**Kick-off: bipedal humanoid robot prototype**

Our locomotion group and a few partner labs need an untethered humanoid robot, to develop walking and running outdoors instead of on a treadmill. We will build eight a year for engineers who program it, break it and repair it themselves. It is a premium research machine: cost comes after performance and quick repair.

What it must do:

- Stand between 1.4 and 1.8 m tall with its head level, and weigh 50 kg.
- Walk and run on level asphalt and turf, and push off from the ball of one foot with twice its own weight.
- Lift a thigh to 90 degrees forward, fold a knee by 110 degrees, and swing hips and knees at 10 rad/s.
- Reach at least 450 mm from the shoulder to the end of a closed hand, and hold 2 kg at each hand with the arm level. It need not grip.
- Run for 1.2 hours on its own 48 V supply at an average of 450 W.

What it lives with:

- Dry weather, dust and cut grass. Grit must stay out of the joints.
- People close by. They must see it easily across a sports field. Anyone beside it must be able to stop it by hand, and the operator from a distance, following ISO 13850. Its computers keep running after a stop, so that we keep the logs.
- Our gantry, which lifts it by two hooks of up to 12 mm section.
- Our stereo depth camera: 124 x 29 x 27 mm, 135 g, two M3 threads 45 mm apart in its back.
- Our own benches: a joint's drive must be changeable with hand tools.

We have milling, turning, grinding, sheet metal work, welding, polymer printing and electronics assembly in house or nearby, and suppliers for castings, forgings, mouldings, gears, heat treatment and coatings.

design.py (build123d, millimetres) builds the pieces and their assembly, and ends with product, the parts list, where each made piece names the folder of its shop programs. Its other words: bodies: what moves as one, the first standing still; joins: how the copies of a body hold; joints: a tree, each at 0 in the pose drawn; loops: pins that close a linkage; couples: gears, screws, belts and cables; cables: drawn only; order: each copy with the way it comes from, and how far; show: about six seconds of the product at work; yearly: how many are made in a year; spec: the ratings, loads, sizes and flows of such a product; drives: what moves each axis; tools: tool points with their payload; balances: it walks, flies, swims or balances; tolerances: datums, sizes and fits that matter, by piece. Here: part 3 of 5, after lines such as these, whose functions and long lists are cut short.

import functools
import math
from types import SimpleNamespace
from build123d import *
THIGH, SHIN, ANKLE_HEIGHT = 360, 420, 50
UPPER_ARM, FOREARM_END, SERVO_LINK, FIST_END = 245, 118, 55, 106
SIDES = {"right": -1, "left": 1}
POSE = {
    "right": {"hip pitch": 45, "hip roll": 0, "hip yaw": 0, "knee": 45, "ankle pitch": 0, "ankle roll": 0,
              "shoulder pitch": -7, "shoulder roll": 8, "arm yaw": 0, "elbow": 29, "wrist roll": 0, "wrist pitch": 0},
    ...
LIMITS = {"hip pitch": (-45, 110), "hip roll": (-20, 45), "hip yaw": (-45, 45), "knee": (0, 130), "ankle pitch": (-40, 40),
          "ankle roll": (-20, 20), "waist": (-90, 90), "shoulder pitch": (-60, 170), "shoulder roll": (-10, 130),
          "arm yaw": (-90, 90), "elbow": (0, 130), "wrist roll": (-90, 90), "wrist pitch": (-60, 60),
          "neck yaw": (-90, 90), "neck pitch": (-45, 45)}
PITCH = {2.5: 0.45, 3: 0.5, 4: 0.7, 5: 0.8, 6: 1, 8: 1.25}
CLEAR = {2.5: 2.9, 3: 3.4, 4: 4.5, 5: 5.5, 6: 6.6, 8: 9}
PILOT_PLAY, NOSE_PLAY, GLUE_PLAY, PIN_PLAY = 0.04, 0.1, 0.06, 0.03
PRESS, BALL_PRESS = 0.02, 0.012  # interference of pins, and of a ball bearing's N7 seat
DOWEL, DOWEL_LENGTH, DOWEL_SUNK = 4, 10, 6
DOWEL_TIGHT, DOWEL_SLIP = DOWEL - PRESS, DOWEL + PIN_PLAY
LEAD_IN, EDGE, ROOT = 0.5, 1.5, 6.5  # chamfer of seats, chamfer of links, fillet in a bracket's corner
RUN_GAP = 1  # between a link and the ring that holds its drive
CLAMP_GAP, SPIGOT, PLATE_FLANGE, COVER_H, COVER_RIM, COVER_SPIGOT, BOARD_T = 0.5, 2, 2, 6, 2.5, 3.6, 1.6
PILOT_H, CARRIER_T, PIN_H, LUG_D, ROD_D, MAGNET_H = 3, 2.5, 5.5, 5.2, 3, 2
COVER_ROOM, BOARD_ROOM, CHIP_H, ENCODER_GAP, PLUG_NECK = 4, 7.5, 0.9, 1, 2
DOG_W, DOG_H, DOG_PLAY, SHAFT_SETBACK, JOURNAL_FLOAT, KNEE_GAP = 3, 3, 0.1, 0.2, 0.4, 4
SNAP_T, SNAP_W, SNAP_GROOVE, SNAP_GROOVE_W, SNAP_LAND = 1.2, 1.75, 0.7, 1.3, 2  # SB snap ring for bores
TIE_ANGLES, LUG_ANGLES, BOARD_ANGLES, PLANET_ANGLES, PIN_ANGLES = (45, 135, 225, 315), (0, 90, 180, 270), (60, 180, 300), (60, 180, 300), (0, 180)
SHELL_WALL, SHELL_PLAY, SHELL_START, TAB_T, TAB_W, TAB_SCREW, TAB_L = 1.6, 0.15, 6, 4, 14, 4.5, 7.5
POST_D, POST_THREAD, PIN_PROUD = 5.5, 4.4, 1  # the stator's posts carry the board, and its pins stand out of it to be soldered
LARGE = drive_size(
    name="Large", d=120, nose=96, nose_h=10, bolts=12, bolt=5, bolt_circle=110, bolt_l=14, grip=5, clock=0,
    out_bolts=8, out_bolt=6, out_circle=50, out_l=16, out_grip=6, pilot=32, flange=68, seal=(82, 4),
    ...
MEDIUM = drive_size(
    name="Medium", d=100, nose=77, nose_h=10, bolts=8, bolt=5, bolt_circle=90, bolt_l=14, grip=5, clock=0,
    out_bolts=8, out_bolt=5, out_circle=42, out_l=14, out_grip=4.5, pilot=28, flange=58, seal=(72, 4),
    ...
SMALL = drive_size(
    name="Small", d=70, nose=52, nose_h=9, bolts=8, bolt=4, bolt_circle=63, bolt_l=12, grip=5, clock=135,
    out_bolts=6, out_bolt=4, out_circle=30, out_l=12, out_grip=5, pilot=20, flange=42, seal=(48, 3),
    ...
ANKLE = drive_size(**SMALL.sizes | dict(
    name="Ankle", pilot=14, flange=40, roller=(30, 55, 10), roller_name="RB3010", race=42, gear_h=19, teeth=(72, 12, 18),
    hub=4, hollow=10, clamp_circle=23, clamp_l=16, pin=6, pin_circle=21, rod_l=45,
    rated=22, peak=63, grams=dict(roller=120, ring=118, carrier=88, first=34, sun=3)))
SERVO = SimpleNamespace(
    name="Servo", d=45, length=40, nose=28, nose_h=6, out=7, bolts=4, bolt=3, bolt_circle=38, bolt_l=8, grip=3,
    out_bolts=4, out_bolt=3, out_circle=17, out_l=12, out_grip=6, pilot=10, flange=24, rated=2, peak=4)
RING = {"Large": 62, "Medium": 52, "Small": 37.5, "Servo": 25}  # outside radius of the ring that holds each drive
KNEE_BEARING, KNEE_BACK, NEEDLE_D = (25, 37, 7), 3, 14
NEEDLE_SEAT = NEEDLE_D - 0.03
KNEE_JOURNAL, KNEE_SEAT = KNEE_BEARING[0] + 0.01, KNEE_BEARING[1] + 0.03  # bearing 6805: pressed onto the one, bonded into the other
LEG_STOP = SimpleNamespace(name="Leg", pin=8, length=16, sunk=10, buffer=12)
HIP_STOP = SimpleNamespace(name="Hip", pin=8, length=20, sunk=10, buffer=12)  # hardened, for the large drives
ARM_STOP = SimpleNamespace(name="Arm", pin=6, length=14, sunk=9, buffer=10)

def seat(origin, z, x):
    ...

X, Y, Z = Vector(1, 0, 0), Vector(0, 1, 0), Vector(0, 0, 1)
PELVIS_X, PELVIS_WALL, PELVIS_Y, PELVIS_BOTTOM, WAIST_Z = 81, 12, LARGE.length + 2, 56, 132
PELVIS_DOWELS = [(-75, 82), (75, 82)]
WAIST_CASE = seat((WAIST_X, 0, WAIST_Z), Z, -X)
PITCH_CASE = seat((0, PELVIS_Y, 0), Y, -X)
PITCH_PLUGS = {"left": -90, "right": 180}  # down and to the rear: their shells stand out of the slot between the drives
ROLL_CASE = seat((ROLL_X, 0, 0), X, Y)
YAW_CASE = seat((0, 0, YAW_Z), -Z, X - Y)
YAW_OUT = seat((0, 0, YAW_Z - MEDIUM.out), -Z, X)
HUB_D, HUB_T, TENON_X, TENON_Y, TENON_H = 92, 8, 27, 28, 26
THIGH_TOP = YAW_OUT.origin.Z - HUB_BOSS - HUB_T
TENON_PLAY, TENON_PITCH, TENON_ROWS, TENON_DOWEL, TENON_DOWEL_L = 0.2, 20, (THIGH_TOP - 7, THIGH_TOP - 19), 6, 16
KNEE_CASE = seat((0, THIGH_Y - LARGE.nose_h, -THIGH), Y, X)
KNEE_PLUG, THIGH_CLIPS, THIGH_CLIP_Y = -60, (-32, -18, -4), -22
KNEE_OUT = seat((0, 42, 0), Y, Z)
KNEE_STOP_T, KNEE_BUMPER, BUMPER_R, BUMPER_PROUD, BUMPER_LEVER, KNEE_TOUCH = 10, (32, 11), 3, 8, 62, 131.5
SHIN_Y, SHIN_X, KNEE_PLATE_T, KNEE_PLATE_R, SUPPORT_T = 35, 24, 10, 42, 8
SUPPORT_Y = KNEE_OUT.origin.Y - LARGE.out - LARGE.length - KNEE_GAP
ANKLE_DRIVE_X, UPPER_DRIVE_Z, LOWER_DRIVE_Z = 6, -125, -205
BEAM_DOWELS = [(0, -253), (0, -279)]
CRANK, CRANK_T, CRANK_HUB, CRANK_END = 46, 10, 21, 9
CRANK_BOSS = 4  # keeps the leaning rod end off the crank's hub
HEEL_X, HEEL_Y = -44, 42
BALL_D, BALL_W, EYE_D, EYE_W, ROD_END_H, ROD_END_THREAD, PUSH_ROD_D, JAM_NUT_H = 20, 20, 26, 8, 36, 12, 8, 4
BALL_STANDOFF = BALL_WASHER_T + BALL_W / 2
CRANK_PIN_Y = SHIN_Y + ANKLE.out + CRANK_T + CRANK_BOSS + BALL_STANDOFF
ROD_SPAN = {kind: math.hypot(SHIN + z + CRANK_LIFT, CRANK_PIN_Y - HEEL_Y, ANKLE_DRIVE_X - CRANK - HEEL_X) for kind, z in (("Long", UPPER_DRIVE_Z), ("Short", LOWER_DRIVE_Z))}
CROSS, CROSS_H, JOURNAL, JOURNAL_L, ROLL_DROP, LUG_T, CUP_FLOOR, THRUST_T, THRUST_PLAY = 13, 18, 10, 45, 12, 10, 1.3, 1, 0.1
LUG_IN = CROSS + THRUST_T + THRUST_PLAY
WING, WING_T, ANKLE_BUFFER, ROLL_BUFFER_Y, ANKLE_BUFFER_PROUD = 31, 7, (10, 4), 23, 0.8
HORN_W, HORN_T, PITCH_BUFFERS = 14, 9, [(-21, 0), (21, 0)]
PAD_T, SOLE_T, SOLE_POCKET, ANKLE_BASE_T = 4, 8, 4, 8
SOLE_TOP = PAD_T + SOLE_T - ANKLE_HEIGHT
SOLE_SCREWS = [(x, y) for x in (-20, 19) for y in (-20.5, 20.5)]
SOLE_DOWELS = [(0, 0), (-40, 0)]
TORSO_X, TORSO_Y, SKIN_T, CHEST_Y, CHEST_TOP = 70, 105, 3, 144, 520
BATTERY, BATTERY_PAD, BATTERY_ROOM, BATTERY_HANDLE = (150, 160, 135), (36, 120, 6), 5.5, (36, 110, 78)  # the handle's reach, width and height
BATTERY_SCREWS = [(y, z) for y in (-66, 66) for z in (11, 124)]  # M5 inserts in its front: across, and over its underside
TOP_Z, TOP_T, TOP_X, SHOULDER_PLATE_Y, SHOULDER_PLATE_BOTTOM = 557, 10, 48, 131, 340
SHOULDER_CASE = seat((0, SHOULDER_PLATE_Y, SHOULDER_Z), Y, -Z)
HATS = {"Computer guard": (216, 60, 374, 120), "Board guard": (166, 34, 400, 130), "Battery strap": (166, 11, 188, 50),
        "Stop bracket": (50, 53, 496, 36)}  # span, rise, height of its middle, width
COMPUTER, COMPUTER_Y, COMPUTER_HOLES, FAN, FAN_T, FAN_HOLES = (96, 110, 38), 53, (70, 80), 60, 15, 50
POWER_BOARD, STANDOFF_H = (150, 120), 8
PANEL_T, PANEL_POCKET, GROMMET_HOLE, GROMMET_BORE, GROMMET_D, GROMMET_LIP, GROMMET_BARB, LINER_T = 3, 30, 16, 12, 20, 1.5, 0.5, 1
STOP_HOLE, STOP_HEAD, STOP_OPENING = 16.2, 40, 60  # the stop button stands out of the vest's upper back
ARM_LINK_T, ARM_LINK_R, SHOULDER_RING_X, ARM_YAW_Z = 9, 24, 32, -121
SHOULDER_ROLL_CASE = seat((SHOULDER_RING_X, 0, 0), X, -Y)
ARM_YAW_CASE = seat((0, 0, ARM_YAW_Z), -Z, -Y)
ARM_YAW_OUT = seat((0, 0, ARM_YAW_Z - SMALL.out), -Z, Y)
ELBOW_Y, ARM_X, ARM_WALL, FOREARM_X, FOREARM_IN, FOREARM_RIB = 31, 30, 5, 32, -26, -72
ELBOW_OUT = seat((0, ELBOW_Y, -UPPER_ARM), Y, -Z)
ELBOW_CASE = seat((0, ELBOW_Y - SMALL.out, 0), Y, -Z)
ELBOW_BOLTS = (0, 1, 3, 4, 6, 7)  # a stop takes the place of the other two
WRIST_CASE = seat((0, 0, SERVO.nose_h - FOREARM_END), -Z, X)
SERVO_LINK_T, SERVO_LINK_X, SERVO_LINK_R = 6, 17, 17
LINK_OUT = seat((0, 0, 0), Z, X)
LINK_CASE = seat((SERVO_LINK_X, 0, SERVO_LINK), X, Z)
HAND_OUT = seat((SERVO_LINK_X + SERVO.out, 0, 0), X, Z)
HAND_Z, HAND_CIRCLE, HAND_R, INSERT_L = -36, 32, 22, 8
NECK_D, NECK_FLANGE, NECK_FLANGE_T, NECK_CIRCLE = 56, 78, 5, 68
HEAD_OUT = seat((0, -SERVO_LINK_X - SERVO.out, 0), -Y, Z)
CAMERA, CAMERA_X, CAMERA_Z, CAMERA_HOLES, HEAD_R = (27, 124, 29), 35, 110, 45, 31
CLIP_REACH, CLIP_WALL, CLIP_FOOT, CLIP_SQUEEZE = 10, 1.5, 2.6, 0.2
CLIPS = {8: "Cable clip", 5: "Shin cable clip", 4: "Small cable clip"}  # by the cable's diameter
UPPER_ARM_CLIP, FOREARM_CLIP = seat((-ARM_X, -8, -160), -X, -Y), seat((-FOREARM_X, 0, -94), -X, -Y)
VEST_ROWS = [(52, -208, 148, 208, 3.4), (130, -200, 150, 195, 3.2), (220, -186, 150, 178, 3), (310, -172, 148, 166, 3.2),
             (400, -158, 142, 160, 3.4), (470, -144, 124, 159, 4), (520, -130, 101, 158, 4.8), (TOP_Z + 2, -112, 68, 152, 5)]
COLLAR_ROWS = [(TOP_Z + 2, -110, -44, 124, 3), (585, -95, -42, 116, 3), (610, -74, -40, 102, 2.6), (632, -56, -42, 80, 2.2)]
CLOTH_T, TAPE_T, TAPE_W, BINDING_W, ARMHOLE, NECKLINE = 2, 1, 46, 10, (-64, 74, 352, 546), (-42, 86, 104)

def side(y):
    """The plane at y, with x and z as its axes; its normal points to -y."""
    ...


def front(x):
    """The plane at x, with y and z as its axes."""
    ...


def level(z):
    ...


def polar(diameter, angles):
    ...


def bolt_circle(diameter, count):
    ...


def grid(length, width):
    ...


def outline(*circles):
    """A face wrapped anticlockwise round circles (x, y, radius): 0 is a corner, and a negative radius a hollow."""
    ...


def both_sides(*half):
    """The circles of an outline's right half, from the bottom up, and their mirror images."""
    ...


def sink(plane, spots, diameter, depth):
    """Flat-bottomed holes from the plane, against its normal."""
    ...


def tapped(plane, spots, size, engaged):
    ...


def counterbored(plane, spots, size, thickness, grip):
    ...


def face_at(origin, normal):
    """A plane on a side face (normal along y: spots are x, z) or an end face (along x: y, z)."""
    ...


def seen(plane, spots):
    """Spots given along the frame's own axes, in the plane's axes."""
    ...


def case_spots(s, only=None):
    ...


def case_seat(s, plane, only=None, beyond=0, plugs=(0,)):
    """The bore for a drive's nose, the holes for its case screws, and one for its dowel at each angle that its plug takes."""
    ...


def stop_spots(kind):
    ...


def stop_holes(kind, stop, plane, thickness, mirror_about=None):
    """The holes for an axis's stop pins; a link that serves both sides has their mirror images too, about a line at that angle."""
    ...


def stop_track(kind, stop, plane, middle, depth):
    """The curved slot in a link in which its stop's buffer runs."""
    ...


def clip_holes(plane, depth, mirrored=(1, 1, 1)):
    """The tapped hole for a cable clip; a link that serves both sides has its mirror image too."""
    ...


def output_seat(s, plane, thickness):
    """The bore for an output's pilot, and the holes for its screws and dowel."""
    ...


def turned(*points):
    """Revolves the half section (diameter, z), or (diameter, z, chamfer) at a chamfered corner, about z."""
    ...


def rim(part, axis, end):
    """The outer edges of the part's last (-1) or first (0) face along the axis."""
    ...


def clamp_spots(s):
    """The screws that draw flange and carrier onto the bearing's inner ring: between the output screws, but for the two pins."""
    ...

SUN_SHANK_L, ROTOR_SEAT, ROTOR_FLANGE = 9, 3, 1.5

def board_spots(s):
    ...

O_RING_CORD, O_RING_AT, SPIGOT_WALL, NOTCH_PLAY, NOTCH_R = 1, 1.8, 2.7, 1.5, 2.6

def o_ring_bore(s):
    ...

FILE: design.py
def make_upper_arm():
    top, outside, web_end = ARM_YAW_OUT.origin.Z, ELBOW_Y + ARM_LINK_T, -170
    with BuildPart() as part:
        with BuildSketch(side(outside)):
            add(outline(*both_sides((0, -UPPER_ARM, 22), (ARM_X - 20, -184, 20), (ARM_X, top, 0))))
        extrude(amount=outside + ARM_X)
        chamfer(rim(part, Axis.Y, -1), EDGE)
        with BuildSketch(side(ELBOW_Y)):
            add(outline(*both_sides((ARM_X - ARM_WALL, web_end, 0), (ARM_X - ARM_WALL - ROOT, top - ARM_LINK_T - ROOT, ROOT))))
            with Locations((0, web_end)):
                Rectangle(4 * ARM_X, UPPER_ARM, align=(Align.CENTER, Align.MAX))
        extrude(amount=ELBOW_Y + ARM_X, mode=Mode.SUBTRACT)
        with BuildSketch(side(outside)):
            with Locations((0, -195)):
                SlotOverall(52, 11, rotation=90)
        extrude(amount=ARM_LINK_T, mode=Mode.SUBTRACT)
        stop_track("arm yaw", ARM_STOP, level(top), 90, ARM_STOP.sunk - ARM_STOP.length + 0.5)
        output_seat(SMALL, ARM_YAW_OUT, ARM_LINK_T)
        output_seat(SMALL, ELBOW_OUT, ARM_LINK_T)
        clip_holes(UPPER_ARM_CLIP, ARM_WALL, (-1, 1, 1))
    return part.part


def make_forearm():
    outside, wall, floor, corner = ELBOW_Y - RUN_GAP, 4, WRIST_CASE.origin.Z, 5.5
    with BuildPart() as part:
        with BuildSketch(side(outside)):
            add(outline(*both_sides((FOREARM_X - 5, 5 - FOREARM_END, 5), (FOREARM_X - 15, FOREARM_RIB + 1, 15), (42, -44, -16), (0, 0, RING["Small"]))))
        extrude(amount=outside - FOREARM_IN)
        chamfer(rim(part, Axis.Y, -1), 1)
        with BuildSketch(side(ELBOW_CASE.origin.Y)):
            with Locations((0, FOREARM_RIB)):
                Rectangle(4 * FOREARM_X, FOREARM_END, align=(Align.CENTER, Align.MIN))
        extrude(amount=2 * outside, mode=Mode.SUBTRACT)
        with BuildSketch(side(SERVO.d / 2 + 1.5)):
            add(outline(*both_sides((FOREARM_X - wall - corner, floor + corner, corner), (FOREARM_X - wall - corner, FOREARM_RIB + 6, corner))))
        extrude(amount=2 * outside, mode=Mode.SUBTRACT)
        with BuildSketch(side(outside)):
            with Locations((-13, -91), (13, -91)):
                SlotOverall(34, 12, rotation=90)
        extrude(amount=SMALL.nose_h, mode=Mode.SUBTRACT)
        case_seat(SMALL, ELBOW_CASE, ELBOW_BOLTS)
        stop_holes("elbow", ARM_STOP, ELBOW_CASE, SMALL.nose_h, 0)
        case_seat(SERVO, WRIST_CASE)
        clip_holes(FOREARM_CLIP, wall, (-1, 1, 1))
    return part.part


def make_servo_bracket():
    """Joins one servo's output to the next one's case, at the wrists and the neck."""
    outside = SERVO_LINK_X + SERVO_LINK_T
    with BuildPart() as part:
        with BuildSketch():
            add(outline((0, 0, SERVO_LINK_R), (outside, -SERVO_LINK_R, 0), (outside, SERVO_LINK_R, 0)))
        extrude(amount=SERVO_LINK_T)
        with BuildSketch(front(SERVO_LINK_X)):
            add(outline(*both_sides((SERVO_LINK_R, 0, 0), (SERVO_LINK_R + 20, 16, -20), (0, SERVO_LINK, RING["Servo"]))))
        extrude(amount=SERVO_LINK_T)
        output_seat(SERVO, LINK_OUT, SERVO_LINK_T)
        case_seat(SERVO, LINK_CASE)
    return part.part


def make_hand_bracket():
    outside = HAND_OUT.origin.X + SERVO_LINK_T
    with BuildPart() as part:
        with BuildSketch(level(HAND_Z)):
            add(outline((0, 0, HAND_R), (outside, -HAND_R, 0), (outside, HAND_R, 0)))
        extrude(amount=SERVO_LINK_T)
        with BuildSketch(front(HAND_OUT.origin.X)):
            add(outline(*both_sides((HAND_R, HAND_Z, 0), (HAND_R - 10, -24, 10), (0, 0, 15))))
        extrude(amount=SERVO_LINK_T)
        output_seat(SERVO, HAND_OUT, SERVO_LINK_T)
        sink(level(HAND_Z + SERVO_LINK_T), bolt_circle(HAND_CIRCLE, 4), CLEAR[4], SERVO_LINK_T)
    return part.part


PALM = [(0, 46, 46, 20, 0), (10, 54, 46, 17, 1), (24, 66, 44, 14, 3), (38, 68, 38, 12, 6), (50, 66, 28, 10, 10)]  # depth, length, width, corner, offset
FINGER_W, FINGER_PITCH, HAND_WALL = 15, 16, 3

def make_hand(right=False):
    """A fist, with the palm toward -y and the thumb in front; the wrist's face is z = 0."""
    tip = -FIST_END - HAND_Z
    with BuildPart() as part:
        for depth, length, width, corner, offset in PALM:
            with BuildSketch(level(-depth)), Locations((0, offset)):
                RectangleRounded(length, width, corner)
        loft()
        for k, short in enumerate((6, 2, 0, 2)):
            curl = outline((12, -42, 10), (-3, -49, -3.5), (-16, -42, 7), (-16, tip + short + 9, 9), (11, tip + short + 11, 11))
            finger = extrude(front((k - 1.5) * FINGER_PITCH) * curl, amount=FINGER_W / 2, both=True, mode=Mode.PRIVATE)
            add(finger.fillet(3, [e for end in (0, -1) for e in rim(finger, Axis.X, end)]))
        thumb = extrude(side(-13) * outline((16, -17, 11), (34, -56, 7), (35, -34, 9)), amount=9, both=True, mode=Mode.PRIVATE)
        add(thumb.fillet(3.5, [e for end in (0, -1) for e in rim(thumb, Axis.Y, end)]))
        for depth, length, width, corner, offset in PALM[1:]:  # the palm is hollow, and its powder leaves by the wrist
            with BuildSketch(level(-min(depth + HAND_WALL, PALM[-1][0] - HAND_WALL))), Locations((0, offset)):
                RectangleRounded(length - 3 * HAND_WALL, width - 3 * HAND_WALL, corner - HAND_WALL)
        loft(mode=Mode.SUBTRACT)
        sink(level(0), [(0, 0)], 18, PALM[2][0])
        sink(level(0), bolt_circle(HAND_CIRCLE, 4), 5, INSERT_L + 2)
        if right:
            mirror(about=Plane.XZ, mode=Mode.REPLACE)
    return part.part


# ======== Neck and head
def make_neck_base():
    roof = SERVO.length
    with BuildPart() as part:
        turned((SERVO.d + 1, 0, LEAD_IN), (NECK_FLANGE, 0), (NECK_FLANGE, NECK_FLANGE_T, LEAD_IN), (NECK_D, NECK_FLANGE_T), (NECK_D, roof + SERVO.nose_h, EDGE),
               (SERVO.nose, roof + SERVO.nose_h), (SERVO.nose, roof, 0.3), (SERVO.d + 1, roof))
        counterbored(level(roof + SERVO.nose_h), case_spots(SERVO), SERVO.bolt, SERVO.nose_h, SERVO.grip)
        sink(level(NECK_FLANGE_T), bolt_circle(NECK_CIRCLE, 4), CLEAR[4], NECK_FLANGE_T)
    return part.part


def make_head_bracket():
    inside, back, low, top = HEAD_OUT.origin.Y, CAMERA_X - SERVO_LINK_T, CAMERA_Z - 26, CAMERA_Z + 12
    with BuildPart() as part:
        with BuildSketch(side(inside)):
            add(outline((0, 0, HEAD_R), (CAMERA_X, low, 0), (CAMERA_X, top, 0), (back, top, 0), (back - ROOT, CAMERA_Z - 7 + ROOT, -ROOT), (18, CAMERA_Z - 19, 12)))
            add(outline((6, 36, 12), (16, 72, 7)), mode=Mode.SUBTRACT)
        extrude(amount=SERVO_LINK_T)
        with BuildSketch(front(back)):
            add(outline(*both_sides((SERVO_LINK_T - inside, low, 0), (SERVO_LINK_T - inside, top, 0))))
        extrude(amount=SERVO_LINK_T)
        output_seat(SERVO, HEAD_OUT, SERVO_LINK_T)
        sink(front(CAMERA_X), [(way * CAMERA_HOLES / 2, CAMERA_Z) for way in (-1, 1)], CLEAR[3], SERVO_LINK_T)
    return part.part


def make_camera():
    """A stereo depth camera: its back on x = 0, with two M3 holes 45 apart."""
    depth, width, height = CAMERA
    with BuildPart() as part:
        with BuildSketch(front(0)):
            RectangleRounded(width, height, 11)
        extrude(amount=depth)
        fillet(rim(part, Axis.X, 0), 3)
        chamfer(rim(part, Axis.X, -1), 1)
        sink(front(depth), [(y, 0) for y in (-47, -20, 0, 47)], 12, 1.5)
        tapped(front(0).reverse(), [(way * CAMERA_HOLES / 2, 0) for way in (-1, 1)], 3, 4)
    return part.part


# ======== Vest
def vest_section(z, back, face, half, fullness, grow):
    middle, reach = (back + face) / 2, (face - back) / 2 + grow
    turns = [math.radians(15 * k + 7.5) for k in range(24)]
    radii = [(abs(math.cos(t)) ** fullness + abs(math.sin(t)) ** fullness) ** (-1 / fullness) for t in turns]
    fold = 4 * max(0, 1 - z / 300)  # the cloth hangs in folds toward the hem
    points = [(middle + (reach * r + fold * math.sin(7 * t)) * math.cos(t), ((half + grow) * r + fold * math.sin(7 * t)) * math.sin(t), z) for t, r in zip(turns, radii)]
    return Wire(Edge.make_spline(points, periodic=True, parameters=list(range(25))))


@functools.cache
def vest_body(grow):
    return Solid.make_loft([vest_section(*row, grow) for row in VEST_ROWS])


def armhole(wider=0):
    back, face, low, high = ARMHOLE
    return outline((back + 30, low + 30, 30 + wider), (face - 52, low + 56, 52 + wider), (face - 52, high - 40, 40 + wider), (back + 24, high - 24, 24 + wider))


def make_vest():
    with BuildPart() as part:
        add(vest_body(0))
        room = vest_body(-CLOTH_T) & Pos(0, 0, TOP_Z) * Box(600, 600, 600, align=(Align.CENTER, Align.CENTER, Align.MAX), mode=Mode.PRIVATE)
        add(room, mode=Mode.SUBTRACT)
        with BuildSketch(side(0)):
            add(armhole())
        extrude(amount=250, both=True, mode=Mode.SUBTRACT)
        with BuildSketch(level(CHEST_TOP + 8)):
            add(outline((NECKLINE[0] + 12, 12 - NECKLINE[2], 12), (20, 40 - NECKLINE[2], 40), (NECKLINE[1], 0, 30), (20, NECKLINE[2] - 40, 40), (NECKLINE[0] + 12, NECKLINE[2] - 12, 12)))
        extrude(amount=100, mode=Mode.SUBTRACT)
        sink(front(-TORSO_X), [(0, HATS["Stop bracket"][2])], STOP_OPENING, 100)
    return part.part


def make_vest_collar():
    with BuildPart() as part:
        add(Solid.make_loft([vest_section(*row, 0) for row in COLLAR_ROWS]))
    return part.part


def make_tape(kind):
    """Reflective tape, sewn on: round the chest, round the back of the skirt, or up the chest."""
    with BuildPart() as part:
        add(vest_body(TAPE_T))
        if kind == "chest":
            with Locations(Pos(0, 0, 308) * Rot(0, 1, 0)):
                Box(600, 600, TAPE_W, mode=Mode.INTERSECT)
        elif kind == "skirt":
            with Locations(Pos(-40, 0, 150) * Rot(0, 12, 0)):
                Box(300, 600, TAPE_W + 6, align=(Align.MAX, Align.CENTER, Align.CENTER), mode=Mode.INTERSECT)
        else:
            with Locations((80, SIDES[kind] * 98, 331)):
                Box(200, TAPE_W, 168, align=(Align.MIN, Align.CENTER, Align.MIN), mode=Mode.INTERSECT)
        add(vest_body(0), mode=Mode.SUBTRACT)
    return part.part


def make_binding(kind):
    """The sewn edge of the hem, or of an armhole."""
    with BuildPart() as part:
        add(vest_body(TAPE_T))
        if kind == "hem":
            with Locations((0, 0, VEST_ROWS[0][0])):
                Box(600, 600, 2 * BINDING_W, mode=Mode.INTERSECT)
        else:
            with BuildSketch(side(0)):
                add(armhole(BINDING_W))
                add(armhole(), mode=Mode.SUBTRACT)
            extrude(amount=-SIDES[kind] * 250, mode=Mode.INTERSECT)
        add(vest_body(0), mode=Mode.SUBTRACT)
    return part.part


# ======== What each piece is
BLACK, BRIGHT = "black anodised", "aluminium"
AL_7075, AL_6061, AL_5052 = "aluminium 7075-T6", "aluminium 6061-T6", "aluminium 5052-H32"
PIECES = {}


def made(name, material, finish, folder=None):
    PIECES[name] = {"folder": (folder or name).lower().replace(" ", "_"), "material": material, "finish": finish}


def bought(name, sold_as, material, finish, grams, **more):
    PIECES[name] = {"bought": sold_as, "material": material, "finish": finish, "grams": grams, **more}


def female(size, spots, top, depth):
    return [{"male": False, "d": size, "pitch": PITCH[size], "from": [x, y, top], "to": [x, y, top - depth]} for x, y in spots]


def standard(name, sold_as, finish="steel"):
    PIECES.setdefault(name, {"bought": sold_as, "finish": finish})
    return name


for s in (LARGE, MEDIUM, SMALL, ANKLE):
    made(f"{s.name} gear housing", AL_7075, BRIGHT if s in (MEDIUM, SMALL) else BLACK)
    made(f"{s.name} output flange", AL_7075, BRIGHT if s in (SMALL, ANKLE) else BLACK)
    roller = "crossed roller bearing {} {} x {} x {}, sealed".format(s.roller_name, *s.roller)
    gears = f"two-stage planetary gearbox set {s.ratio}:1, module {s.module}, {s.peak} N m peak"
    bought(f"{s.name} output bearing outer ring", roller, "bearing steel 100Cr6", "steel", round(0.6 * s.grams["roller"]))
    bought(f"{s.name} output bearing inner ring", roller, "bearing steel 100Cr6", "steel", round(0.4 * s.grams["roller"]))
    bought(f"{s.name} ring gear", gears, "alloy steel 42CrMo4", "steel", s.grams["ring"])
    bought(f"{s.name} output carrier", gears, "case-hardening steel 16MnCr5", "steel", s.grams["carrier"],
           threads=female(s.clamp, clamp_spots(s), s.hub - s.roller_end, s.hub + CARRIER_T))
    bought(f"{s.name} first carrier", gears, "case-hardening steel 16MnCr5", "steel", s.grams["first"])
    bought(f"{s.name} sun gear", gears, "case-hardening steel 16MnCr5", "steel", s.grams["sun"])
    bought(f"{s.name} lip seal", "shaft seal {} x {} x {}".format(s.flange, *s.seal), "rubber NBR", "black rubber", s.flange // 16)
    standard(f"Encoder rod {s.rod_l}", f"ISO2338 {ROD_D}x{s.rod_l}")
for s in (LARGE, MEDIUM, SMALL):
    for name, material in (("bearing plate", AL_7075), ("motor housing", AL_6061)):
        made(f"{s.name} {name}", material, BLACK if s is LARGE else BRIGHT)
    for name, material in (("gear housing", AL_7075), ("bearing plate", AL_7075), ("motor housing", AL_6061)):
        if s is not LARGE:
            made(f"{s.name} black {name}", material, BLACK, f"{s.name} {name}")
    made(f"{s.name} rotor shaft", AL_7075, BRIGHT)
    made(f"{s.name} cover", AL_6061, BLACK)
    motor = "frameless PMSM motor {} x {} x {}, 48 V, {:.1f} N m peak, with thermistor, solder pins and board posts".format(*s.stator, s.peak / s.ratio / 0.95)
    bought(f"{s.name} stator", motor, "electrical steel M270-35A", "copper", s.grams["stator"], threads=female(2.5, board_spots(s), BOARD_T + POST_THREAD - s.board_back, POST_THREAD))
    made(f"{s.name} plug shell", "PA12", "black plastic")
    bought(f"{s.name} rotor", motor, "steel", "nickel", s.grams["rotor"])
    standard(f"{s.name} O-ring", f"ORING {o_ring_bore(s):.1f}x{O_RING_CORD}", "black rubber")
    for ring in ("inner", "outer"):
        standard(f"Bearing {s.ball_name} {ring} ring", f"BEARING {s.ball_name}")
    bought(f"Snap ring {s.ball[1]}", f"retaining ring SB {s.ball[1]} for bores, spring clip", "spring steel", "blackened steel", s.ball[1] / 20, flexible=True)
    bought(f"{s.name} socket seal", "neutral-cure silicone sealant, a bead", "silicone", "black rubber", 0.5)
made("Knee cover", AL_6061, BLACK)
for s in (LARGE, SMALL):
    p = s.plug
    made(f"{p.name} driver board", "FR4", "green")
    bought(f"{p.name} thermal pad", "thermal gap pad {2} x {3} x {4}, 6 W/m K".format(*s.bridge, COVER_ROOM), "silicone", "grey rubber", round(0.012 * s.bridge[2] * s.bridge[3], 1))
    rating = "2+2, XT{} size, 60 V, {} A, {} A peak".format(p.amps[1], *p.amps)
    bought(f"{p.name} socket", f"keyed power and CAN socket {rating}", "PA6", "black plastic", p.grams[0])
    bought(f"{p.name} plug", f"keyed power and CAN plug {rating}, with moulded boot", "PA6", "black plastic", p.grams[1])
made("Power board", "FR4", "green")
for name, s, grams in (("Rotor encoder magnet", LARGE, 4), ("Small rotor encoder magnet", SMALL, 2.7)):
    bought(name, "8-pole ring magnet {1} x {0} x {2}, for the rotor encoder".format(*s.magnet), "steel", "nickel", grams)
bought("Output encoder magnet", f"diametric disc magnet {ROD_D} x {MAGNET_H}, for the output encoder", "steel", "nickel", 0.1)
for stop in (LEG_STOP, ARM_STOP):
    standard(f"{stop.name} stop pin", f"ISO2338 {stop.pin}x{stop.length}")
bought("Hip stop pin", f"hardened dowel pin ISO 8734 {HIP_STOP.pin} x {HIP_STOP.length}", "bearing steel 100Cr6", "steel", 7.8)
for stop, grams in ((LEG_STOP, 0.4), (HIP_STOP, 0.7), (ARM_STOP, 0.3)):
    bought(f"{stop.name} stop buffer", f"polyurethane buffer sleeve {stop.pin} x {stop.buffer}, 90 Shore A", "rubber PU", "black rubber", grams)
bought("Knee bumper", "polyurethane bumper block {} x {} x {}, 90 Shore A".format(*KNEE_BUMPER, KNEE_STOP_T), "rubber PU", "black rubber", 4)
bought("Ankle buffer", "polyurethane buffer disc {} x {}, 90 Shore A".format(*ANKLE_BUFFER), "rubber PU", "black rubber", 0.4)
bought("Tenon dowel", f"hardened pull dowel ISO 8735 {TENON_DOWEL} x {TENON_DOWEL_L}", "bearing steel 100Cr6", "steel", 3)
SERVO_NAME = "servo actuator 45 x 40, 48 V, 4 N m peak, planetary gearbox, absolute encoder, CAN driver"
bought("Servo case", SERVO_NAME, AL_6061, BRIGHT, 165, threads=female(3, case_spots(SERVO), 0, 7))
bought("Servo output", SERVO_NAME, AL_6061, BRIGHT, 25, threads=female(3, bolt_circle(SERVO.out_circle, 4), SERVO.out, 8))
for name in ("Pelvis", "Hip plate", "Hip pitch link", "Hip roll link", "Thigh hub", "Thigh", "Thigh cover", "Knee stop", "Left outer shin plate", "Right outer shin plate",
             "Left inner shin plate", "Right inner shin plate", "Shin beam", "Shin spacer", "Crank", "Ankle bracket", "Shoulder bracket", "Shoulder link"):
    made(name, AL_7075, BLACK)
for name in ("Torso base", "Torso shelf", "Torso top", "Shoulder plate", "Chest plate", "Back plate", "Side plate", "Upper arm", "Forearm",
             "Servo bracket", "Hand bracket", "Neck base", "Head bracket", "Cable arm"):
    made(name, AL_6061, BLACK)
for name in HATS:
    made(name, AL_5052, BLACK)
for name in ("Left hand", "Right hand", "Shoulder cap"):
    made(name, "PA12", "black plastic")
for name in ROD_SPAN:
    made(f"{name} push rod", "alloy steel 42CrMo4", "blackened steel")
made("Sole plate", AL_7075, BRIGHT)
made("Sole pad", "rubber NR", "black rubber")
made("Battery pad", "foam", "black foam")  # closed-cell EPDM; the strap squeezes it by a third
made("Ankle cross", "alloy steel 42CrMo4", "blackened steel")
ROD_END_NAME = "rod end M8 female, bore 8, lined, high misalignment, 35 degrees each way"
bought("Rod end", ROD_END_NAME, "steel", "blackened steel", 37, threads=female(8, [(0, 0)], ROD_END_H, ROD_END_THREAD + 4))
bought("Rod end ball", ROD_END_NAME, "bearing steel 100Cr6", "steel", 22)
bought("Needle bearing", "closed-end drawn cup needle bearing BK1010 10 x 14 x 10", "bearing steel 100Cr6", "steel", 4.3)
bought("Thrust washer", "PTFE-lined thrust washer 10 x 18 x 1", "phosphor bronze", "bronze", 1.5)
bought("Ankle journal", f"hardened dowel pin ISO 8734 {JOURNAL} x {JOURNAL_L}", "bearing steel 100Cr6", "steel", 27)
bought("Diamond pin", f"hardened diamond locating pin {DOWEL} x {DOWEL_LENGTH}", "bearing steel 100Cr6", "steel", 0.9)
standard("Jam nut", "ISO4035 M8", "blackened steel")
standard("Rod end washer", "ISO7089 M8", "blackened steel")
standard("Dowel", f"ISO2338 {DOWEL}x{DOWEL_LENGTH}")
standard("Insert", f"INSERT M4x{INSERT_L}", "brass")
for ring, grams in (("inner", 8), ("outer", 14)):
    bought(f"Knee bearing {ring} ring", "deep groove ball bearing 6805-2RS {} x {} x {}, with rubber seals on both sides".format(*KNEE_BEARING), "bearing steel 100Cr6", "steel", grams)
bought("Battery", "lithium-ion battery 48 V 15 Ah of high-rate cells, 150 A peak, with BMS protection, thermistor, on/off button, handle and four M5 steel inserts", "ABS", "dark grey plastic", 5000,
       threads=[{"male": False, "d": 5, "pitch": PITCH[5], "from": [BATTERY[0] / 2, y, z], "to": [BATTERY[0] / 2 - 12, y, z]} for y, z in BATTERY_SCREWS])
CONTACTOR = "sealed DC contactor 100 V 150 A with mirror contact, 12 V coil with suppressor"
for name, sold_as, grams in (("Contactor", CONTACTOR, 190), ("Second contactor", f"{CONTACTOR}, and timed precharge", 210),
                             ("Main fuse", "bolt-down fuse 58 V 100 A in its holder", 45), ("Logic fuse", "blade fuse 58 V 10 A in its holder", 12),
                             ("Stop controller", "two-channel latching emergency stop relay 12 V with off-delay of 0.1 to 10 s, locked once set, radio receiver, reset from the handset, contactor feedback and undelayed status output", 70),
                             ("Bus interface", "six-channel CAN FD to USB interface 5 V", 45)):
    bought(name, sold_as, "PA6-GF30", "dark grey plastic", grams)
for name, sold_as, grams in (("Brake resistor", "aluminium-housed braking resistor 2.7 ohm 100 W, 1.5 kW for 1 s, with thermal switch", 130),
                             ("Converter 19 V", "DC-DC converter 48 V to 19 V 150 W", 130), ("Converter 12 V", "DC-DC converter 48 V to 12 V 60 W", 85)):
    bought(name, sold_as, AL_6061, BRIGHT, grams)
bought("Inertial unit", "inertial measurement unit (IMU) 5 V, USB", AL_6061, BLACK, 35)
for name, sold_as, grams in (("Motion computer", "embedded x86 computer 19 V 45 W", 520), ("Perception computer", "embedded GPU computer 19 V 40 W", 560)):
    bought(name, sold_as, AL_6061, BLACK, grams, threads=female(4, grid(*COMPUTER_HOLES), 0, -9))
bought("Fan", "fan 60 x 15, 12 V 2 W, with M4 inserts", "PBT-GF30", "black plastic", 32, threads=female(4, grid(FAN_HOLES, FAN_HOLES), FAN_T, FAN_T))
bought("Standoff", "hexagon standoff M3 x 8, male and female", "brass C360", "brass", 1.6,
       threads=female(3, [(0, 0)], STANDOFF_H, 6) + [{"male": True, "d": 3, "pitch": 0.5, "from": [0, 0, 0], "to": [0, 0, -6]}])
bought("Stop button", f"latching emergency stop button 16 mm with a {STOP_HEAD} mm mushroom, 2 NC", "PC", "red plastic", 28, threads=[{"male": True, "d": 16, "pitch": 1, "from": [0, 0, 0], "to": [0, 0, -16]}])
bought("Stop button nut", "panel nut M16 x 1", "brass C360", "nickel", 4, threads=[{"male": False, "d": 16, "pitch": 1, "from": [0, 0, 0], "to": [0, 0, 4]}])
bought("Lifting eye", "long-shank eye bolt M8", "stainless steel 304", "stainless steel", 60, threads=[{"male": True, "d": 8, "pitch": 1.25, "from": [0, 0, 0], "to": [0, 0, -TOP_T]}])
bought("Camera", "stereo depth camera 124 x 29 x 27, USB 5 V", AL_6061, BLACK, 135,
       threads=[{"male": False, "d": 3, "pitch": 0.5, "from": [0, way * CAMERA_HOLES / 2, 0], "to": [6, way * CAMERA_HOLES / 2, 0]} for way in (-1, 1)])
bought("Grommet", f"split push-in rubber grommet, hole {GROMMET_HOLE}, bore {GROMMET_BORE}, panel {PANEL_T}", "rubber EPDM", "black rubber", 1)
bought("Slot liner", f"self-adhesive rubber edge strip {SKIN_T} x {LINER_T}", "rubber EPDM", "black rubber", 0.4)
for d, name in CLIPS.items():
    bought(name, f"nylon P-clip for {d} mm cable, M3", "PA6", "black plastic", round(0.2 + d / 20, 1))
bought("Ankle fuse", "blade fuse 58 V 20 A in its sealed holder, with cable grips for 6 and 2.5 mm2", "PA6-GF30", "black plastic", 18)
made("Cable clamp", "PA12", "black plastic")
VEST_NAME = "safety vest XL, polyester, with sewn-on reflective tape"
bought("Vest", VEST_NAME, "fabric", "#a83a36 fabric", 150)
bought("Vest collar", VEST_NAME, "fabric", "#a83a36 fabric", 20)
TAPES = {"Chest tape": "chest", "Skirt tape": "skirt", "Left brace tape": "left", "Right brace tape": "right"}
BINDINGS = ("Hem binding", "Left armhole binding", "Right armhole binding")
for name in BINDINGS:
    bought(name, VEST_NAME, "fabric", "#a83a36 fabric", 2)
for name in TAPES:
    bought(name, VEST_NAME, "fabric", "#eadc1c fabric", 12)

# ======== What the drawings hold closer than the shop's general tolerance
TOLERANCES = {}


def toleranced(name, datums, *features):
    TOLERANCES[name] = {"general": "ISO 2768-mK", "datums": [[round(v, 3) for v in at] for at in datums],
                        "features": [{"at": [round(v, 3) for v in at], **words} for at, words in features]}


def fit(at, size, position=None, ra=None):
    return at, {"size": size, **({"position": position} if position else {}), **({"ra": ra} if ra else {})}


def placed_within(at, band):
    return at, {"place": band}


def reamed(plane, spots, diameter, position, depth=2):
    """Pin holes that lie so deep under a face."""
    return [(plane.from_local_coords((x, y, -depth)), {"d": diameter, "size": "H7", "position": position}) for x, y in spots]


def seat_bore(s, plane, plugs=(0,)):
    """The face that a drive's shoulder bears on and the bore for its nose, as datums; and the classes of that bore and of the dowel's holes."""
    skin = plane.from_local_coords((0, s.nose / 2, s.nose_h / 2))
    return ([plane.from_local_coords((0, s.nose / 2 + 1, 0)), skin], fit(skin, "H7", ra=1.6),
            *reamed(plane, polar(s.bolt_circle, [angle + s.clock for angle in plugs]), DOWEL_SLIP, 0.03, -2))


for s in (LARGE, MEDIUM, SMALL, ANKLE):
    nose, journal = ((s.nose - NOSE_PLAY) / 2, 0, s.nose_h / 2), (s.roller[0] / 2, 0, -s.setback - 1.5)
    toleranced(f"{s.name} gear housing", [(0, s.d / 2 - 2, 0), nose], fit(nose, "h6"), fit((s.roller[1] / 2, 0, -s.setback - 2), "JS6", 0.03, 0.8),
               *([fit((*polar(s.ring, [45])[0], -s.gear_end), "H7", 0.03)] if s.ring > s.roller[1] else []), fit((s.seal[0] / 2, 0, s.nose_h - 2), "H8"),
               placed_within((s.roller[1] / 2 - 1, 0, -s.setback), 0.05), placed_within((0, s.d / 2 - 1.2, -s.housing_end), 0.05),
               *reamed(level(0), polar(s.bolt_circle, [s.clock]), DOWEL_TIGHT, 0.03))
    toleranced(f"{s.name} output flange", [(0, s.flange / 2 - 1, s.out), journal], fit(journal, "js6", ra=0.8), fit((s.flange / 2, 0, s.out - 3), "h9", ra=0.4),
               fit(((s.pilot - PILOT_PLAY) / 2, 0, s.out + 1), "h6", 0.03), placed_within((s.flange / 2 - 0.6, 0, -s.setback), 0.05),
               placed_within((0, s.hollow / 2 + 1, s.hub + CLAMP_GAP - s.roller_end), 0.05),
               *reamed(level(s.hub + CLAMP_GAP - s.roller_end), polar(s.pin_circle, PIN_ANGLES), s.pin + PIN_PLAY, 0.03, -2))
for s in (LARGE, MEDIUM, SMALL):
    flange, spigot = s.gear_end + SPIGOT, ((s.ring - PILOT_PLAY) / 2, 0, -s.gear_end - 1.2)
    toleranced(f"{s.name} bearing plate", [(s.d / 2 - 2, 0, -s.plate_end), spigot], fit(spigot, "h6"), fit(((s.ball[1] - BALL_PRESS) / 2, 0, -flange - 3), "JS6", 0.03, 0.8),
               fit(((s.stator[0] - 2 - PILOT_PLAY) / 2, 0, -s.plate_end - 0.5), "h6", 0.03), placed_within((s.ring / 2 - 2, 0, -s.gear_end), 0.05),
               placed_within((s.d / 2 - 2, 0, -flange), 0.05))
    journal = (s.ball[0] / 2, 0, 2 - s.ball_end)
    toleranced(f"{s.name} rotor shaft", [(s.ball[0] / 2 + 0.6, 0, -s.ball_end), journal], fit(journal, "js6", ra=0.8),
               fit((0, s.sun_shank / 2, -flange - 6), "H7", 0.02), fit(((s.rotor_bore - GLUE_PLAY) / 2, 0, 1 - s.stack_end), "h7", 0.03))
    register = (s.stator[0] / 2 - 1, 0, -s.plate_end - 1)
    toleranced(f"{s.name} motor housing", [(s.d / 2 - 2, 0, -s.plate_end), register], fit(register, "H7"), fit((s.stator[0] / 2, 0, -s.stack_end), "H7", 0.03),
               placed_within((s.d / 2 - 2, 0, -s.board_back), 0.05))
    spigot, knee = (-(s.stator[0] - PILOT_PLAY) / 2, 0, 0.5 - s.board_back), (KNEE_JOURNAL / 2, 0, -s.length - KNEE_GAP - 3)
    cover = [(-s.d / 2 + 2, 0, -s.board_back), spigot], fit(spigot, "h7"), fit((-o_ring_bore(s) / 2, 0, O_RING_AT - s.board_back), "h9")
    toleranced(f"{s.name} cover", *cover)
    if s is LARGE:
        toleranced("Knee cover", *cover, fit(knee, "js6", 0.03, 0.8))
toleranced("Pelvis", *seat_bore(MEDIUM, WAIST_CASE),
           *[hole for way in (Y, -Y) for end in [face_at(way * PELVIS_Y, way)] for hole in reamed(end, seen(end, PELVIS_DOWELS), DOWEL_TIGHT, 0.05)])
toleranced("Hip plate", *seat_bore(LARGE, PITCH_CASE, PITCH_PLUGS.values()), *reamed(side(PELVIS_Y), PELVIS_DOWELS, DOWEL_SLIP, 0.05))
for name, s, plane, plugs in (("Hip pitch link", LARGE, ROLL_CASE, (90, 270)), ("Hip roll link", MEDIUM, YAW_CASE, (0, -90)), ("Thigh", LARGE, KNEE_CASE, (KNEE_PLUG, 180 - KNEE_PLUG)),
                              ("Shoulder plate", SMALL, SHOULDER_CASE, (0,)), ("Shoulder bracket", SMALL, SHOULDER_ROLL_CASE, (0,)),
                              ("Shoulder link", SMALL, ARM_YAW_CASE, (0, 180)), ("Forearm", SMALL, ELBOW_CASE, (0,))):
    toleranced(name, *seat_bore(s, plane, plugs))
TOLERANCES["Thigh"]["features"] += [{"at": [way * TENON_X, 0, THIGH_TOP - 10], "place": 0.04} for way in (-1, 1)]
toleranced("Thigh hub", [(0, MEDIUM.flange / 2, YAW_OUT.origin.Z), (0, MEDIUM.pilot / 2, YAW_OUT.origin.Z - 2)], fit((0, MEDIUM.pilot / 2, YAW_OUT.origin.Z - 2), "H7"),
           *[placed_within((way * (TENON_X - TENON_PLAY / 2), 0, THIGH_TOP - 10), 0.04) for way in (-1, 1)])
TOLERANCES["together"] = [["Thigh", "Thigh hub"], ["Thigh cover", "Thigh hub"]]
for limb, way in SIDES.items():
    toleranced(f"{limb.capitalize()} inner shin plate", [(0, -way * SHIN_Y, -265)],
               fit((KNEE_SEAT / 2, way * (SUPPORT_Y - 3), 0), "JS6", 0.05, 0.8), fit((ANKLE_DRIVE_X + ANKLE.nose / 2, -way * (SHIN_Y + 4), UPPER_DRIVE_Z), "H7"))
    toleranced(f"{limb.capitalize()} outer shin plate", [(0, way * SHIN_Y, -265)],
               fit((LARGE.pilot / 2, way * (KNEE_OUT.origin.Y + 2), 0), "H7", 0.05), fit((ANKLE_DRIVE_X + ANKLE.nose / 2, way * (SHIN_Y + 4), LOWER_DRIVE_Z), "H7"),
               *reamed(side(way * (SHIN_Y + 4)), BEAM_DOWELS, DOWEL_SLIP, 0.05, 0))
toleranced("Shin beam", [(0, SHIN_Y, -265)], *[fit((NEEDLE_SEAT / 2, way * (LUG_IN + 5), -SHIN), "JS6", 0.03, 0.8) for way in (-1, 1)],
           *[hole for way in (-1, 1) for hole in reamed(side(way * (SHIN_Y - 3)), BEAM_DOWELS, DOWEL_TIGHT, 0.05, 0)])
toleranced("Ankle cross", [(0, 0, CROSS_H / 2)], fit((JOURNAL / 2 - PRESS / 2, 0, 0), "JS6", ra=0.8), fit((0, JOURNAL / 2 - PRESS / 2, -ROLL_DROP), "JS6", ra=0.8))
toleranced("Ankle bracket", [(-10, 0, SOLE_TOP)], *[fit((way * (LUG_IN + 5), NEEDLE_SEAT / 2, -ROLL_DROP), "JS6", 0.03, 0.8) for way in (-1, 1)],
           *reamed(level(SOLE_TOP), SOLE_DOWELS, DOWEL_SLIP, 0.05, -2))
toleranced("Sole plate", [(60, 0, SOLE_TOP)], *reamed(level(SOLE_TOP), SOLE_DOWELS, DOWEL_TIGHT, 0.05))

# ======== Where each copy sits, what it moves with, and when it goes in
PLACES, BODIES, FRAMES, PLUGS, MOTORS = {}, {"pelvis": []}, {}, {}, {}
JOINS, JOINTS, DRIVES, COUPLES, LOOPS, TOOLS, ORDER = [], [], [], [], [], [], []
FLIP = Rot(180, 0, 0)


def put(piece, body, *places):
    """Places copies of a piece on a body, and gives their names."""
    names = []
    for place in places:
        PLACES.setdefault(piece, []).append(place)
        names.append(f"{piece}-{len(PLACES[piece])}")
    BODIES.setdefault(body, []).extend(names)
    return names


def join(copies, others, how):
    JOINS.extend([copy, other, how] for copy in copies for other in others)
    return copies


def point(frame, *at):
    return [round(v, 4) for v in (frame * Pos(*at)).position]


def heading(frame, way):
    return [round(v, 6) for v in (frame * Pos(way)).position - frame.position]


def step(copies, frame=None, way=Z, travel=40):
    return {"put": copies, "from": heading(frame, way), "travel": travel} if frame else {"put": copies}


def group(name, *steps):
    ORDER.append({"group": name, "steps": list(steps)})
    return ["@" + name]


def on(frame, plane, way=1):
    """A seat of a link in the robot; on the right side (way = -1) its mirror image."""
    origin, z, x = (Vector(v.X, way * v.Y, v.Z) for v in (plane.origin, plane.z_dir, plane.x_dir))
    return frame * seat(origin, z, x).location


def screw_name(size, length, button=False):
    name = f"{'Button' if button else 'Cap'} screw M{size}x{length}".replace("2.5", "2_5")
    return standard(name, f"{'ISO7380' if button else 'ISO4762'} M{size}x{length}")


def screws(size, length, body, face, spots, button=False):
    """Screws whose heads bear on the face; gives their step."""
    # Every screw takes medium thread lock, which also seals the holes of the drives' clamp screws; it isn't drawn
    return step(put(screw_name(size, length, button), body, *[face * Pos(x, y) for x, y in spots]), face, Z, length + 12)


def side_screws(size, length, body, frame, y, way, spots, button=False):
    """Screws that go in along y from the side that way points to; spots are x, z."""
    face = face_at(Y * y, Y * way)
    return screws(size, length, body, frame * face.location, seen(face, spots), button)


def dowels(owner, body, face, spots, diamond=False):
    """Two dowels pressed into a face. Where both go into round holes, the second is a diamond pin."""
    along = math.degrees(math.atan2(spots[1][1] - spots[0][1], spots[1][0] - spots[0][0]))
    pins = [put(name, body, face * Pos(*spot, -DOWEL_SUNK) * Rot(0, 0, along))[0] for name, spot in zip(("Dowel", "Diamond pin" if diamond else "Dowel"), spots)]
    return step(join(pins, owner, "press"), face, Z, 14)


def side_dowels(owner, body, frame, y, way, spots):
    face = face_at(Y * y, Y * way)
    return dowels(owner, body, frame * face.location, seen(face, spots), diamond=True)


def end_stops(kind, stop, link, body, case, way, thickness):
    """An axis's stop pins, pressed into the ring round its drive, and their buffers."""
    tops = [case * Pos(x, way * y, thickness) for x, y in stop_spots(kind)]
    pins = join(put(f"{stop.name} stop pin", body, *[top * Pos(0, 0, -stop.sunk) for top in tops]), link, "press")
    buffers = [join(put(f"{stop.name} stop buffer", body, top), [pin], "glue")[0] for top, pin in zip(tops, pins)]
    return [step(pins, case, Z, 20), step(buffers, case, Z, 12)]


def case_screws(s, body, case, only=None):
    return screws(s.bolt, s.bolt_l, body, case * Pos(0, 0, s.grip), case_spots(s, only))


def output_screws(s, body, output):
    return screws(s.out_bolt, s.out_l, body, output * Pos(0, 0, s.out_grip), bolt_circle(s.out_circle, s.out_bolts))


def clip(body, plane, way=1, length=8, d=8):
    """A cable clip with its screw, on a face of a link."""
    at = on(FRAMES[body], plane, way)
    return [step(put(CLIPS[d], body, at), at, Z, 12), screws(3, length, body, at * Pos(0, 0, CLIP_FOOT), [(0, 0)], button=True)]


def grommet(place):
    """The grommet is split, so that it goes round a cable that already lies in its hole."""
    return step(put("Grommet", "torso", place), place, Z, 10)


def hinge(limb, kind, parent, body, frame, axis):
    angle, (low, high) = POSE[limb][kind], LIMITS[kind]
    JOINTS.append({"name": f"{limb} {kind}".strip(), "type": "hinge", "on": parent, "moves": body, "at": point(frame, 0, 0, 0),
                   "axis": heading(frame, axis), "range": [low - angle, high - angle]})
    FRAMES[body] = frame * Location((0, 0, 0), axis, angle)
    return FRAMES[body]


def rate(joint, s, by, speed, **more):
    DRIVES.append({"joint": joint, "by": by, "rated": s.rated, "peak": s.peak, "speed": round(math.degrees(speed)), "brake": False, **more})


def build_servo(joint, fixed, case, moving, output):
    parts = put("Servo case", fixed, case) + put("Servo output", moving, output * Pos(0, 0, -SERVO.out))
    rate(joint, SERVO, parts, 4)
    PLUGS[joint] = (fixed, case * Pos(0, 0, -SERVO.length - 4) * Rot(0, 90, 0))
    return parts

def build_drive(joint, s, fixed, case, moving, output, speed=None, black=False, support=None, plug_later=None):
    """Puts one drive together: its case on the body `fixed`, its flange on `moving`. Gives the group.
    support: the inner and outer ring of the bearing on a knee's cover. plug_later: a list of steps that takes the plug's."""
    m = SMALL if s is ANKLE else s  # whose motor it has
    flange_at, motor = output * Pos(0, 0, -s.out), case * Pos(0, 0, m.gear_end - s.gear_end)
    spinning, staged, skin = f"{joint} rotor", f"{joint} first stage", f"{m.name} black" if black else m.name

    def behind(depth):
        return motor * Pos(0, 0, -depth)

    def ahead(copies):
        return step(copies, case, Z, 70)

    def astern(copies):
        return step(copies, case, -Z, 70)

    # Flange sealant shuts the joints between the housings; it isn't drawn
    shaft = put(f"{m.name} rotor shaft", spinning, motor)
    rotor = join(put(f"{m.name} rotor", spinning, behind(m.stack_end)), shaft, "glue")
    ring_magnet = join(put("Small rotor encoder magnet" if m is SMALL else "Rotor encoder magnet", spinning, behind(m.stack_end + ROTOR_FLANGE - 1 + m.magnet[2])), shaft, "glue")
    plate = put(f"{skin} bearing plate", fixed, motor)
    balls = [join(put(f"Bearing {m.ball_name} inner ring", spinning, at), shaft, "press") + join(put(f"Bearing {m.ball_name} outer ring", fixed, at), plate, "press")
             for at in (behind(m.ball_end - m.ball[2]), behind(m.ball_end))]
    sun = join(put(f"{s.name} sun gear", spinning, case), shaft, "glue")  # retaining compound, which also fills the dogs' play
    rotor_set = group(f"{joint} rotor set", step(plate), *map(astern, balls), astern(put(f"Snap ring {m.ball[1]}", fixed, behind(m.ball_end + SNAP_T))),
                      astern(group(f"{joint} shaft set", step(shaft), ahead(rotor), astern(ring_magnet))), ahead(sun))

    motor_housing = put(f"{skin} motor housing", fixed, motor)
    stator = join(put(f"{m.name} stator", fixed, motor), motor_housing, "glue")  # bonded in a fixture that clocks its pins to the tie holes
    stator_set = group(f"{joint} stator set", step(motor_housing), astern(stator))

    kind = m.plug.name
    # The board goes over the stator's pins in open view, and they are soldered once it is screwed to the posts
    board = join(put(f"{kind} driver board", fixed, behind(m.board_back - BOARD_T) * FLIP), stator, "solder")
    mouth = behind(m.board_back) * Pos(m.socket_mouth, 0, 0) * FLIP
    socket = join(put(f"{kind} socket", fixed, mouth), board, "solder")
    board_set = group(f"{joint} board", step(board), astern(socket))
    lid = put("Knee cover" if support else f"{m.name} cover", fixed, motor)
    # The knee's bearing is pressed by its inner ring up to the shoulder, while the bare cover lies on the anvil
    pressing = [astern(join(support[:1], lid, "press") + support[1:])] if support else []
    gap_pad = join(put(f"{kind} thermal pad", fixed, behind(m.board_back) * FLIP * Pos(*m.bridge[:2])), lid, "glue")
    cover_set = group(f"{joint} cover set", step(lid), *pressing, ahead(gap_pad), ahead(put(f"{m.name} O-ring", fixed, behind(m.board_back - O_RING_AT))))
    plug = put(f"{kind} plug", fixed, mouth)
    shell = join(put(f"{m.name} plug shell", fixed, mouth), join(plug, socket, "press"), "glue")
    plugging = [step(group(f"{joint} plug set", step(shell), step(plug, case, -X, 40)), case, X, 40),
                screws(3, 8, fixed, motor * front(m.d / 2 + TAB_T).location, [(0, TAB_SCREW - m.board_back)], button=True)]
    if plug_later is not None:
        plug_later += plugging

    housing = put(f"{skin if m is s else s.name} gear housing", fixed, case)
    flange, carrier = put(f"{s.name} output flange", moving, flange_at), put(f"{s.name} output carrier", moving, flange_at)
    rollers = (join(put(f"{s.name} output bearing outer ring", fixed, case), housing, "press")
               + join(put(f"{s.name} output bearing inner ring", moving, flange_at), flange, "press"))
    seal = join(put(f"{s.name} lip seal", fixed, case * Pos(0, 0, s.nose_h - LEAD_IN - s.seal[1])), housing, "press")
    first = put(f"{s.name} first carrier", staged, case)
    # The rod passes both suns, and is pressed into the output carrier by a gauge that stops on the motor housing's back
    rod = join(put(f"Encoder rod {s.rod_l}", moving, flange_at * Pos(0, 0, -s.rod_end)), carrier, "press")
    magnet = join(put("Output encoder magnet", moving, flange_at * Pos(0, 0, -s.rod_end - MAGNET_H)), rod, "glue")
    pins = (join(put("Dowel", moving, output * Pos(s.out_circle / 2, 0, -DOWEL_SUNK)), flange, "press")
            + join(put("Dowel", fixed, case * Pos(*polar(s.bolt_circle, [s.clock])[0], -DOWEL_SUNK)), housing, "press"))
    drive = group(f"{joint} drive", step(housing), astern(rollers), ahead(seal), ahead(flange), astern(carrier),
                  screws(s.clamp, s.clamp_l, moving, flange_at * Pos(0, 0, s.clamp_seat), clamp_spots(s)), ahead(pins),
                  astern(put(f"{s.name} ring gear", fixed, case)), astern(first), astern(rotor_set), astern(stator_set), astern(rod), astern(magnet),
                  astern(board_set), screws(2.5, 5, fixed, behind(m.board_back) * FLIP, board_spots(m), button=True), astern(cover_set),
                  screws(m.tie, m.tie_l, fixed, behind(m.board_back + COVER_RIM) * FLIP, polar(m.bolt_circle, TIE_ANGLES)),
                  {"put": join(put(f"{m.name} socket seal", fixed, behind(m.board_back) * FLIP), lid, "glue"), "in_place": "poured"},
                  *(plugging if plug_later is None else []))

    axis = next(j for j in JOINTS if j["name"] == joint)
    sense = 1 if axis["moves"] == moving else -1
    for body, depth in ((staged, s.gear_end - s.stage_h), (spinning, s.ball_end)):
        JOINTS.append({"name": body, "type": "hinge", "on": fixed, "moves": body, "at": point(case, 0, 0, -depth), "axis": axis["axis"]})
    COUPLES.append({"follows": staged, "drive": joint, "ratio": sense * s.stages[1], "between": first + carrier, "unit": True})
    COUPLES.append({"follows": spinning, "drive": staged, "ratio": s.stages[0], "between": sun + first, "unit": True})
    PLUGS[joint], MOTORS[joint] = (fixed, mouth * Pos(m.shell_end, 0, m.plug.h / 2 + 0.45)), stator + rotor
    if speed:
        rate(joint, s, stator + rotor, speed)
    return drive


def held(name, link, drive, s, body, case, only=None, stops=()):
    """A link with a drive screwed into its ring, as a group."""
    return group(name, step(link), step(drive, case, -Z, 30), case_screws(s, body, case, only), *stops)


def bolt_on(copies, s, body, output, travel=30):
    return [step(copies, output, Z, travel), output_screws(s, body, output)]


def crank_frame(kind, shin, foot, case, way):
    """The frame of a crank whose rod, at its length, meets the heel; and the ball centres at both ends."""
    y = way * math.copysign(1, case.origin.Y)
    heel = (shin.inverse() * foot * Pos(HEEL_X, y * HEEL_Y, 0)).position
    dx, dz = heel.X - ANKLE_DRIVE_X, heel.Z - case.origin.Z
    span = ROD_SPAN[kind] ** 2 - (y * CRANK_PIN_Y - heel.Y) ** 2
    angle = math.atan2(dz, dx) - math.acos((CRANK ** 2 + dx ** 2 + dz ** 2 - span) / (2 * CRANK * math.hypot(dx, dz)))
    crank = shin * seat((ANKLE_DRIVE_X, y * (SHIN_Y + ANKLE.out), case.origin.Z), Y * y, (math.cos(angle), 0, math.sin(angle))).location
    return crank, crank * Pos(CRANK, 0, CRANK_T + CRANK_BOSS + BALL_STANDOFF), foot * Pos(HEEL_X, y * HEEL_Y, 0) * Rot(-90 * y, 0, 0)


def build_ankle_drive(limb, place, kind, plate, case_plane):
    """A shin plate with its drive and crank, as a group; and the steps that add its push rod."""
    way, shin, foot = SIDES[limb], FRAMES[f"{limb} shin"], FRAMES[f"{limb} foot"]
    joint, rod_body, case = f"{limb} {place} crank", f"{limb} {kind.lower()} rod", on(shin, case_plane, way)
    crank, top, bottom = crank_frame(kind, shin, foot, case_plane, way)
    JOINTS.append({"name": joint, "type": "hinge", "on": f"{limb} shin", "moves": joint, "at": point(crank, 0, 0, 0), "axis": heading(shin, Y), "range": [-60, 60]})
    drive = build_drive(joint, ANKLE, f"{limb} shin", case, joint, crank, black=True)
    plate_set = group(f"{limb} {place} plate set", *plate, step(drive, case, -Z, 30), case_screws(ANKLE, f"{limb} shin", case),
                      *bolt_on(put("Crank", joint, crank), ANKLE, joint, crank))

    along, pin = (bottom.position - top.position).normalized(), Vector(heading(top, Z))
    frame = seat(top.position, along, pin.cross(along)).location
    start, far = ROD_END_H - ROD_END_THREAD, frame * Pos(0, 0, ROD_SPAN[kind]) * FLIP
    steps = [step(put(f"{kind} push rod", rod_body, frame * Pos(0, 0, start)))]
    for end, ball, body in ((frame, top, joint), (far, bottom, f"{limb} foot")):
        steps += [step(put("Jam nut", rod_body, end * Pos(0, 0, ROD_END_H)), end, -Z, 30), step(put("Rod end", rod_body, end) + put("Rod end ball", body, ball), end, -Z, 30)]
    # The range is the swing about the crank's pin; sideways the ball allows 35, and the ankle needs 33 on its roll stop
    JOINTS.append({"name": rod_body, "type": "ball", "on": joint, "moves": rod_body, "at": point(top, 0, 0, 0), "axis": heading(frame, Z), "range": [-70, 70]})
    LOOPS.append({"between": [rod_body, f"{limb} foot"], "at": point(bottom, 0, 0, 0), "axis": heading(bottom, Z), "type": "ball"})
    balls = ((joint, top), (f"{limb} foot", bottom))
    washers = [step(put("Rod end washer", body, ball * Pos(0, 0, -BALL_STANDOFF)), ball, Z, 10) for body, ball in balls]
    # The balls' screws are of class 10.9 and tightened to 22 N m
    return plate_set, [*washers, step(group(rod_body, *steps), top, Z, 40), *[screws(8, 35, body, ball * Pos(0, 0, BALL_W / 2), [(0, 0)]) for body, ball in balls]]


def build_foot(limb):
    """Sole, ankle bracket, cross and shin beam, as a group."""
    shin, cross, foot = (FRAMES[f"{limb} {link}"] for link in ("shin", "ankle cross", "foot"))
    sole = put("Sole plate", f"{limb} foot", foot)
    pad = join(put("Sole pad", f"{limb} foot", foot * Pos(0, 0, -ANKLE_HEIGHT)), sole, "glue")
    bracket, block = put("Ankle bracket", f"{limb} foot", foot), put("Ankle cross", f"{limb} ankle cross", cross)
    beam = put("Shin beam", f"{limb} shin", shin)
    rolls = [cross * Pos(0, 0, -ROLL_DROP) * Rot(0, turn, 0) for turn in (90, -90)]
    pitches = [cross * Rot(turn, 0, 0) for turn in (90, -90)]

    def cups(axes, owner, body):
        """Pressed flush by a stepped mandrel, over the journal's ends."""
        return [step(join(put("Needle bearing", body, at * Pos(0, 0, LUG_IN)), owner, "press"), at, Z, 14) for at in axes]

    def journal(at):
        return step(join(put("Ankle journal", f"{limb} ankle cross", at * Pos(0, 0, -JOURNAL_L / 2)), block, "press"), at, Z, 60)

    on_horns = [cross * Pos(*spot, CROSS_H / 2 + ANKLE_BUFFER_PROUD - ANKLE_BUFFER[1]) for spot in PITCH_BUFFERS]
    cross_set = group(f"{limb} cross set", step(block), step(join(put("Ankle buffer", f"{limb} ankle cross", *on_horns), block, "glue"), cross),
                      *[step(join(put("Thrust washer", f"{limb} ankle cross", at * Pos(0, 0, CROSS)), block, "glue"), at, Z, 10) for at in rolls + pitches])
    buffer_z = SOLE_TOP + ANKLE_BASE_T + ANKLE_BUFFER_PROUD - ANKLE_BUFFER[1]
    buffers = join(put("Ankle buffer", f"{limb} foot", *[foot * Pos(0, way * ROLL_BUFFER_Y, buffer_z) for way in (-1, 1)]), bracket, "glue")
    beam_set = group(f"{limb} beam set", step(beam), side_dowels(beam, f"{limb} shin", shin, SIDES[limb] * SHIN_Y, SIDES[limb], BEAM_DOWELS))
    return group(f"{limb} foot set", step(sole), step(pad, foot, -Z), dowels(sole, f"{limb} foot", foot * Pos(0, 0, SOLE_TOP), SOLE_DOWELS, diamond=True), step(bracket, foot),
                 screws(5, 12, f"{limb} foot", foot * Pos(0, 0, SOLE_TOP + 5), SOLE_SCREWS), step(buffers, foot), step(cross_set, foot), journal(rolls[0]), *cups(rolls, bracket, f"{limb} foot"),
                 step(beam_set, shin), journal(pitches[0]), *cups(pitches, beam, f"{limb} shin"))
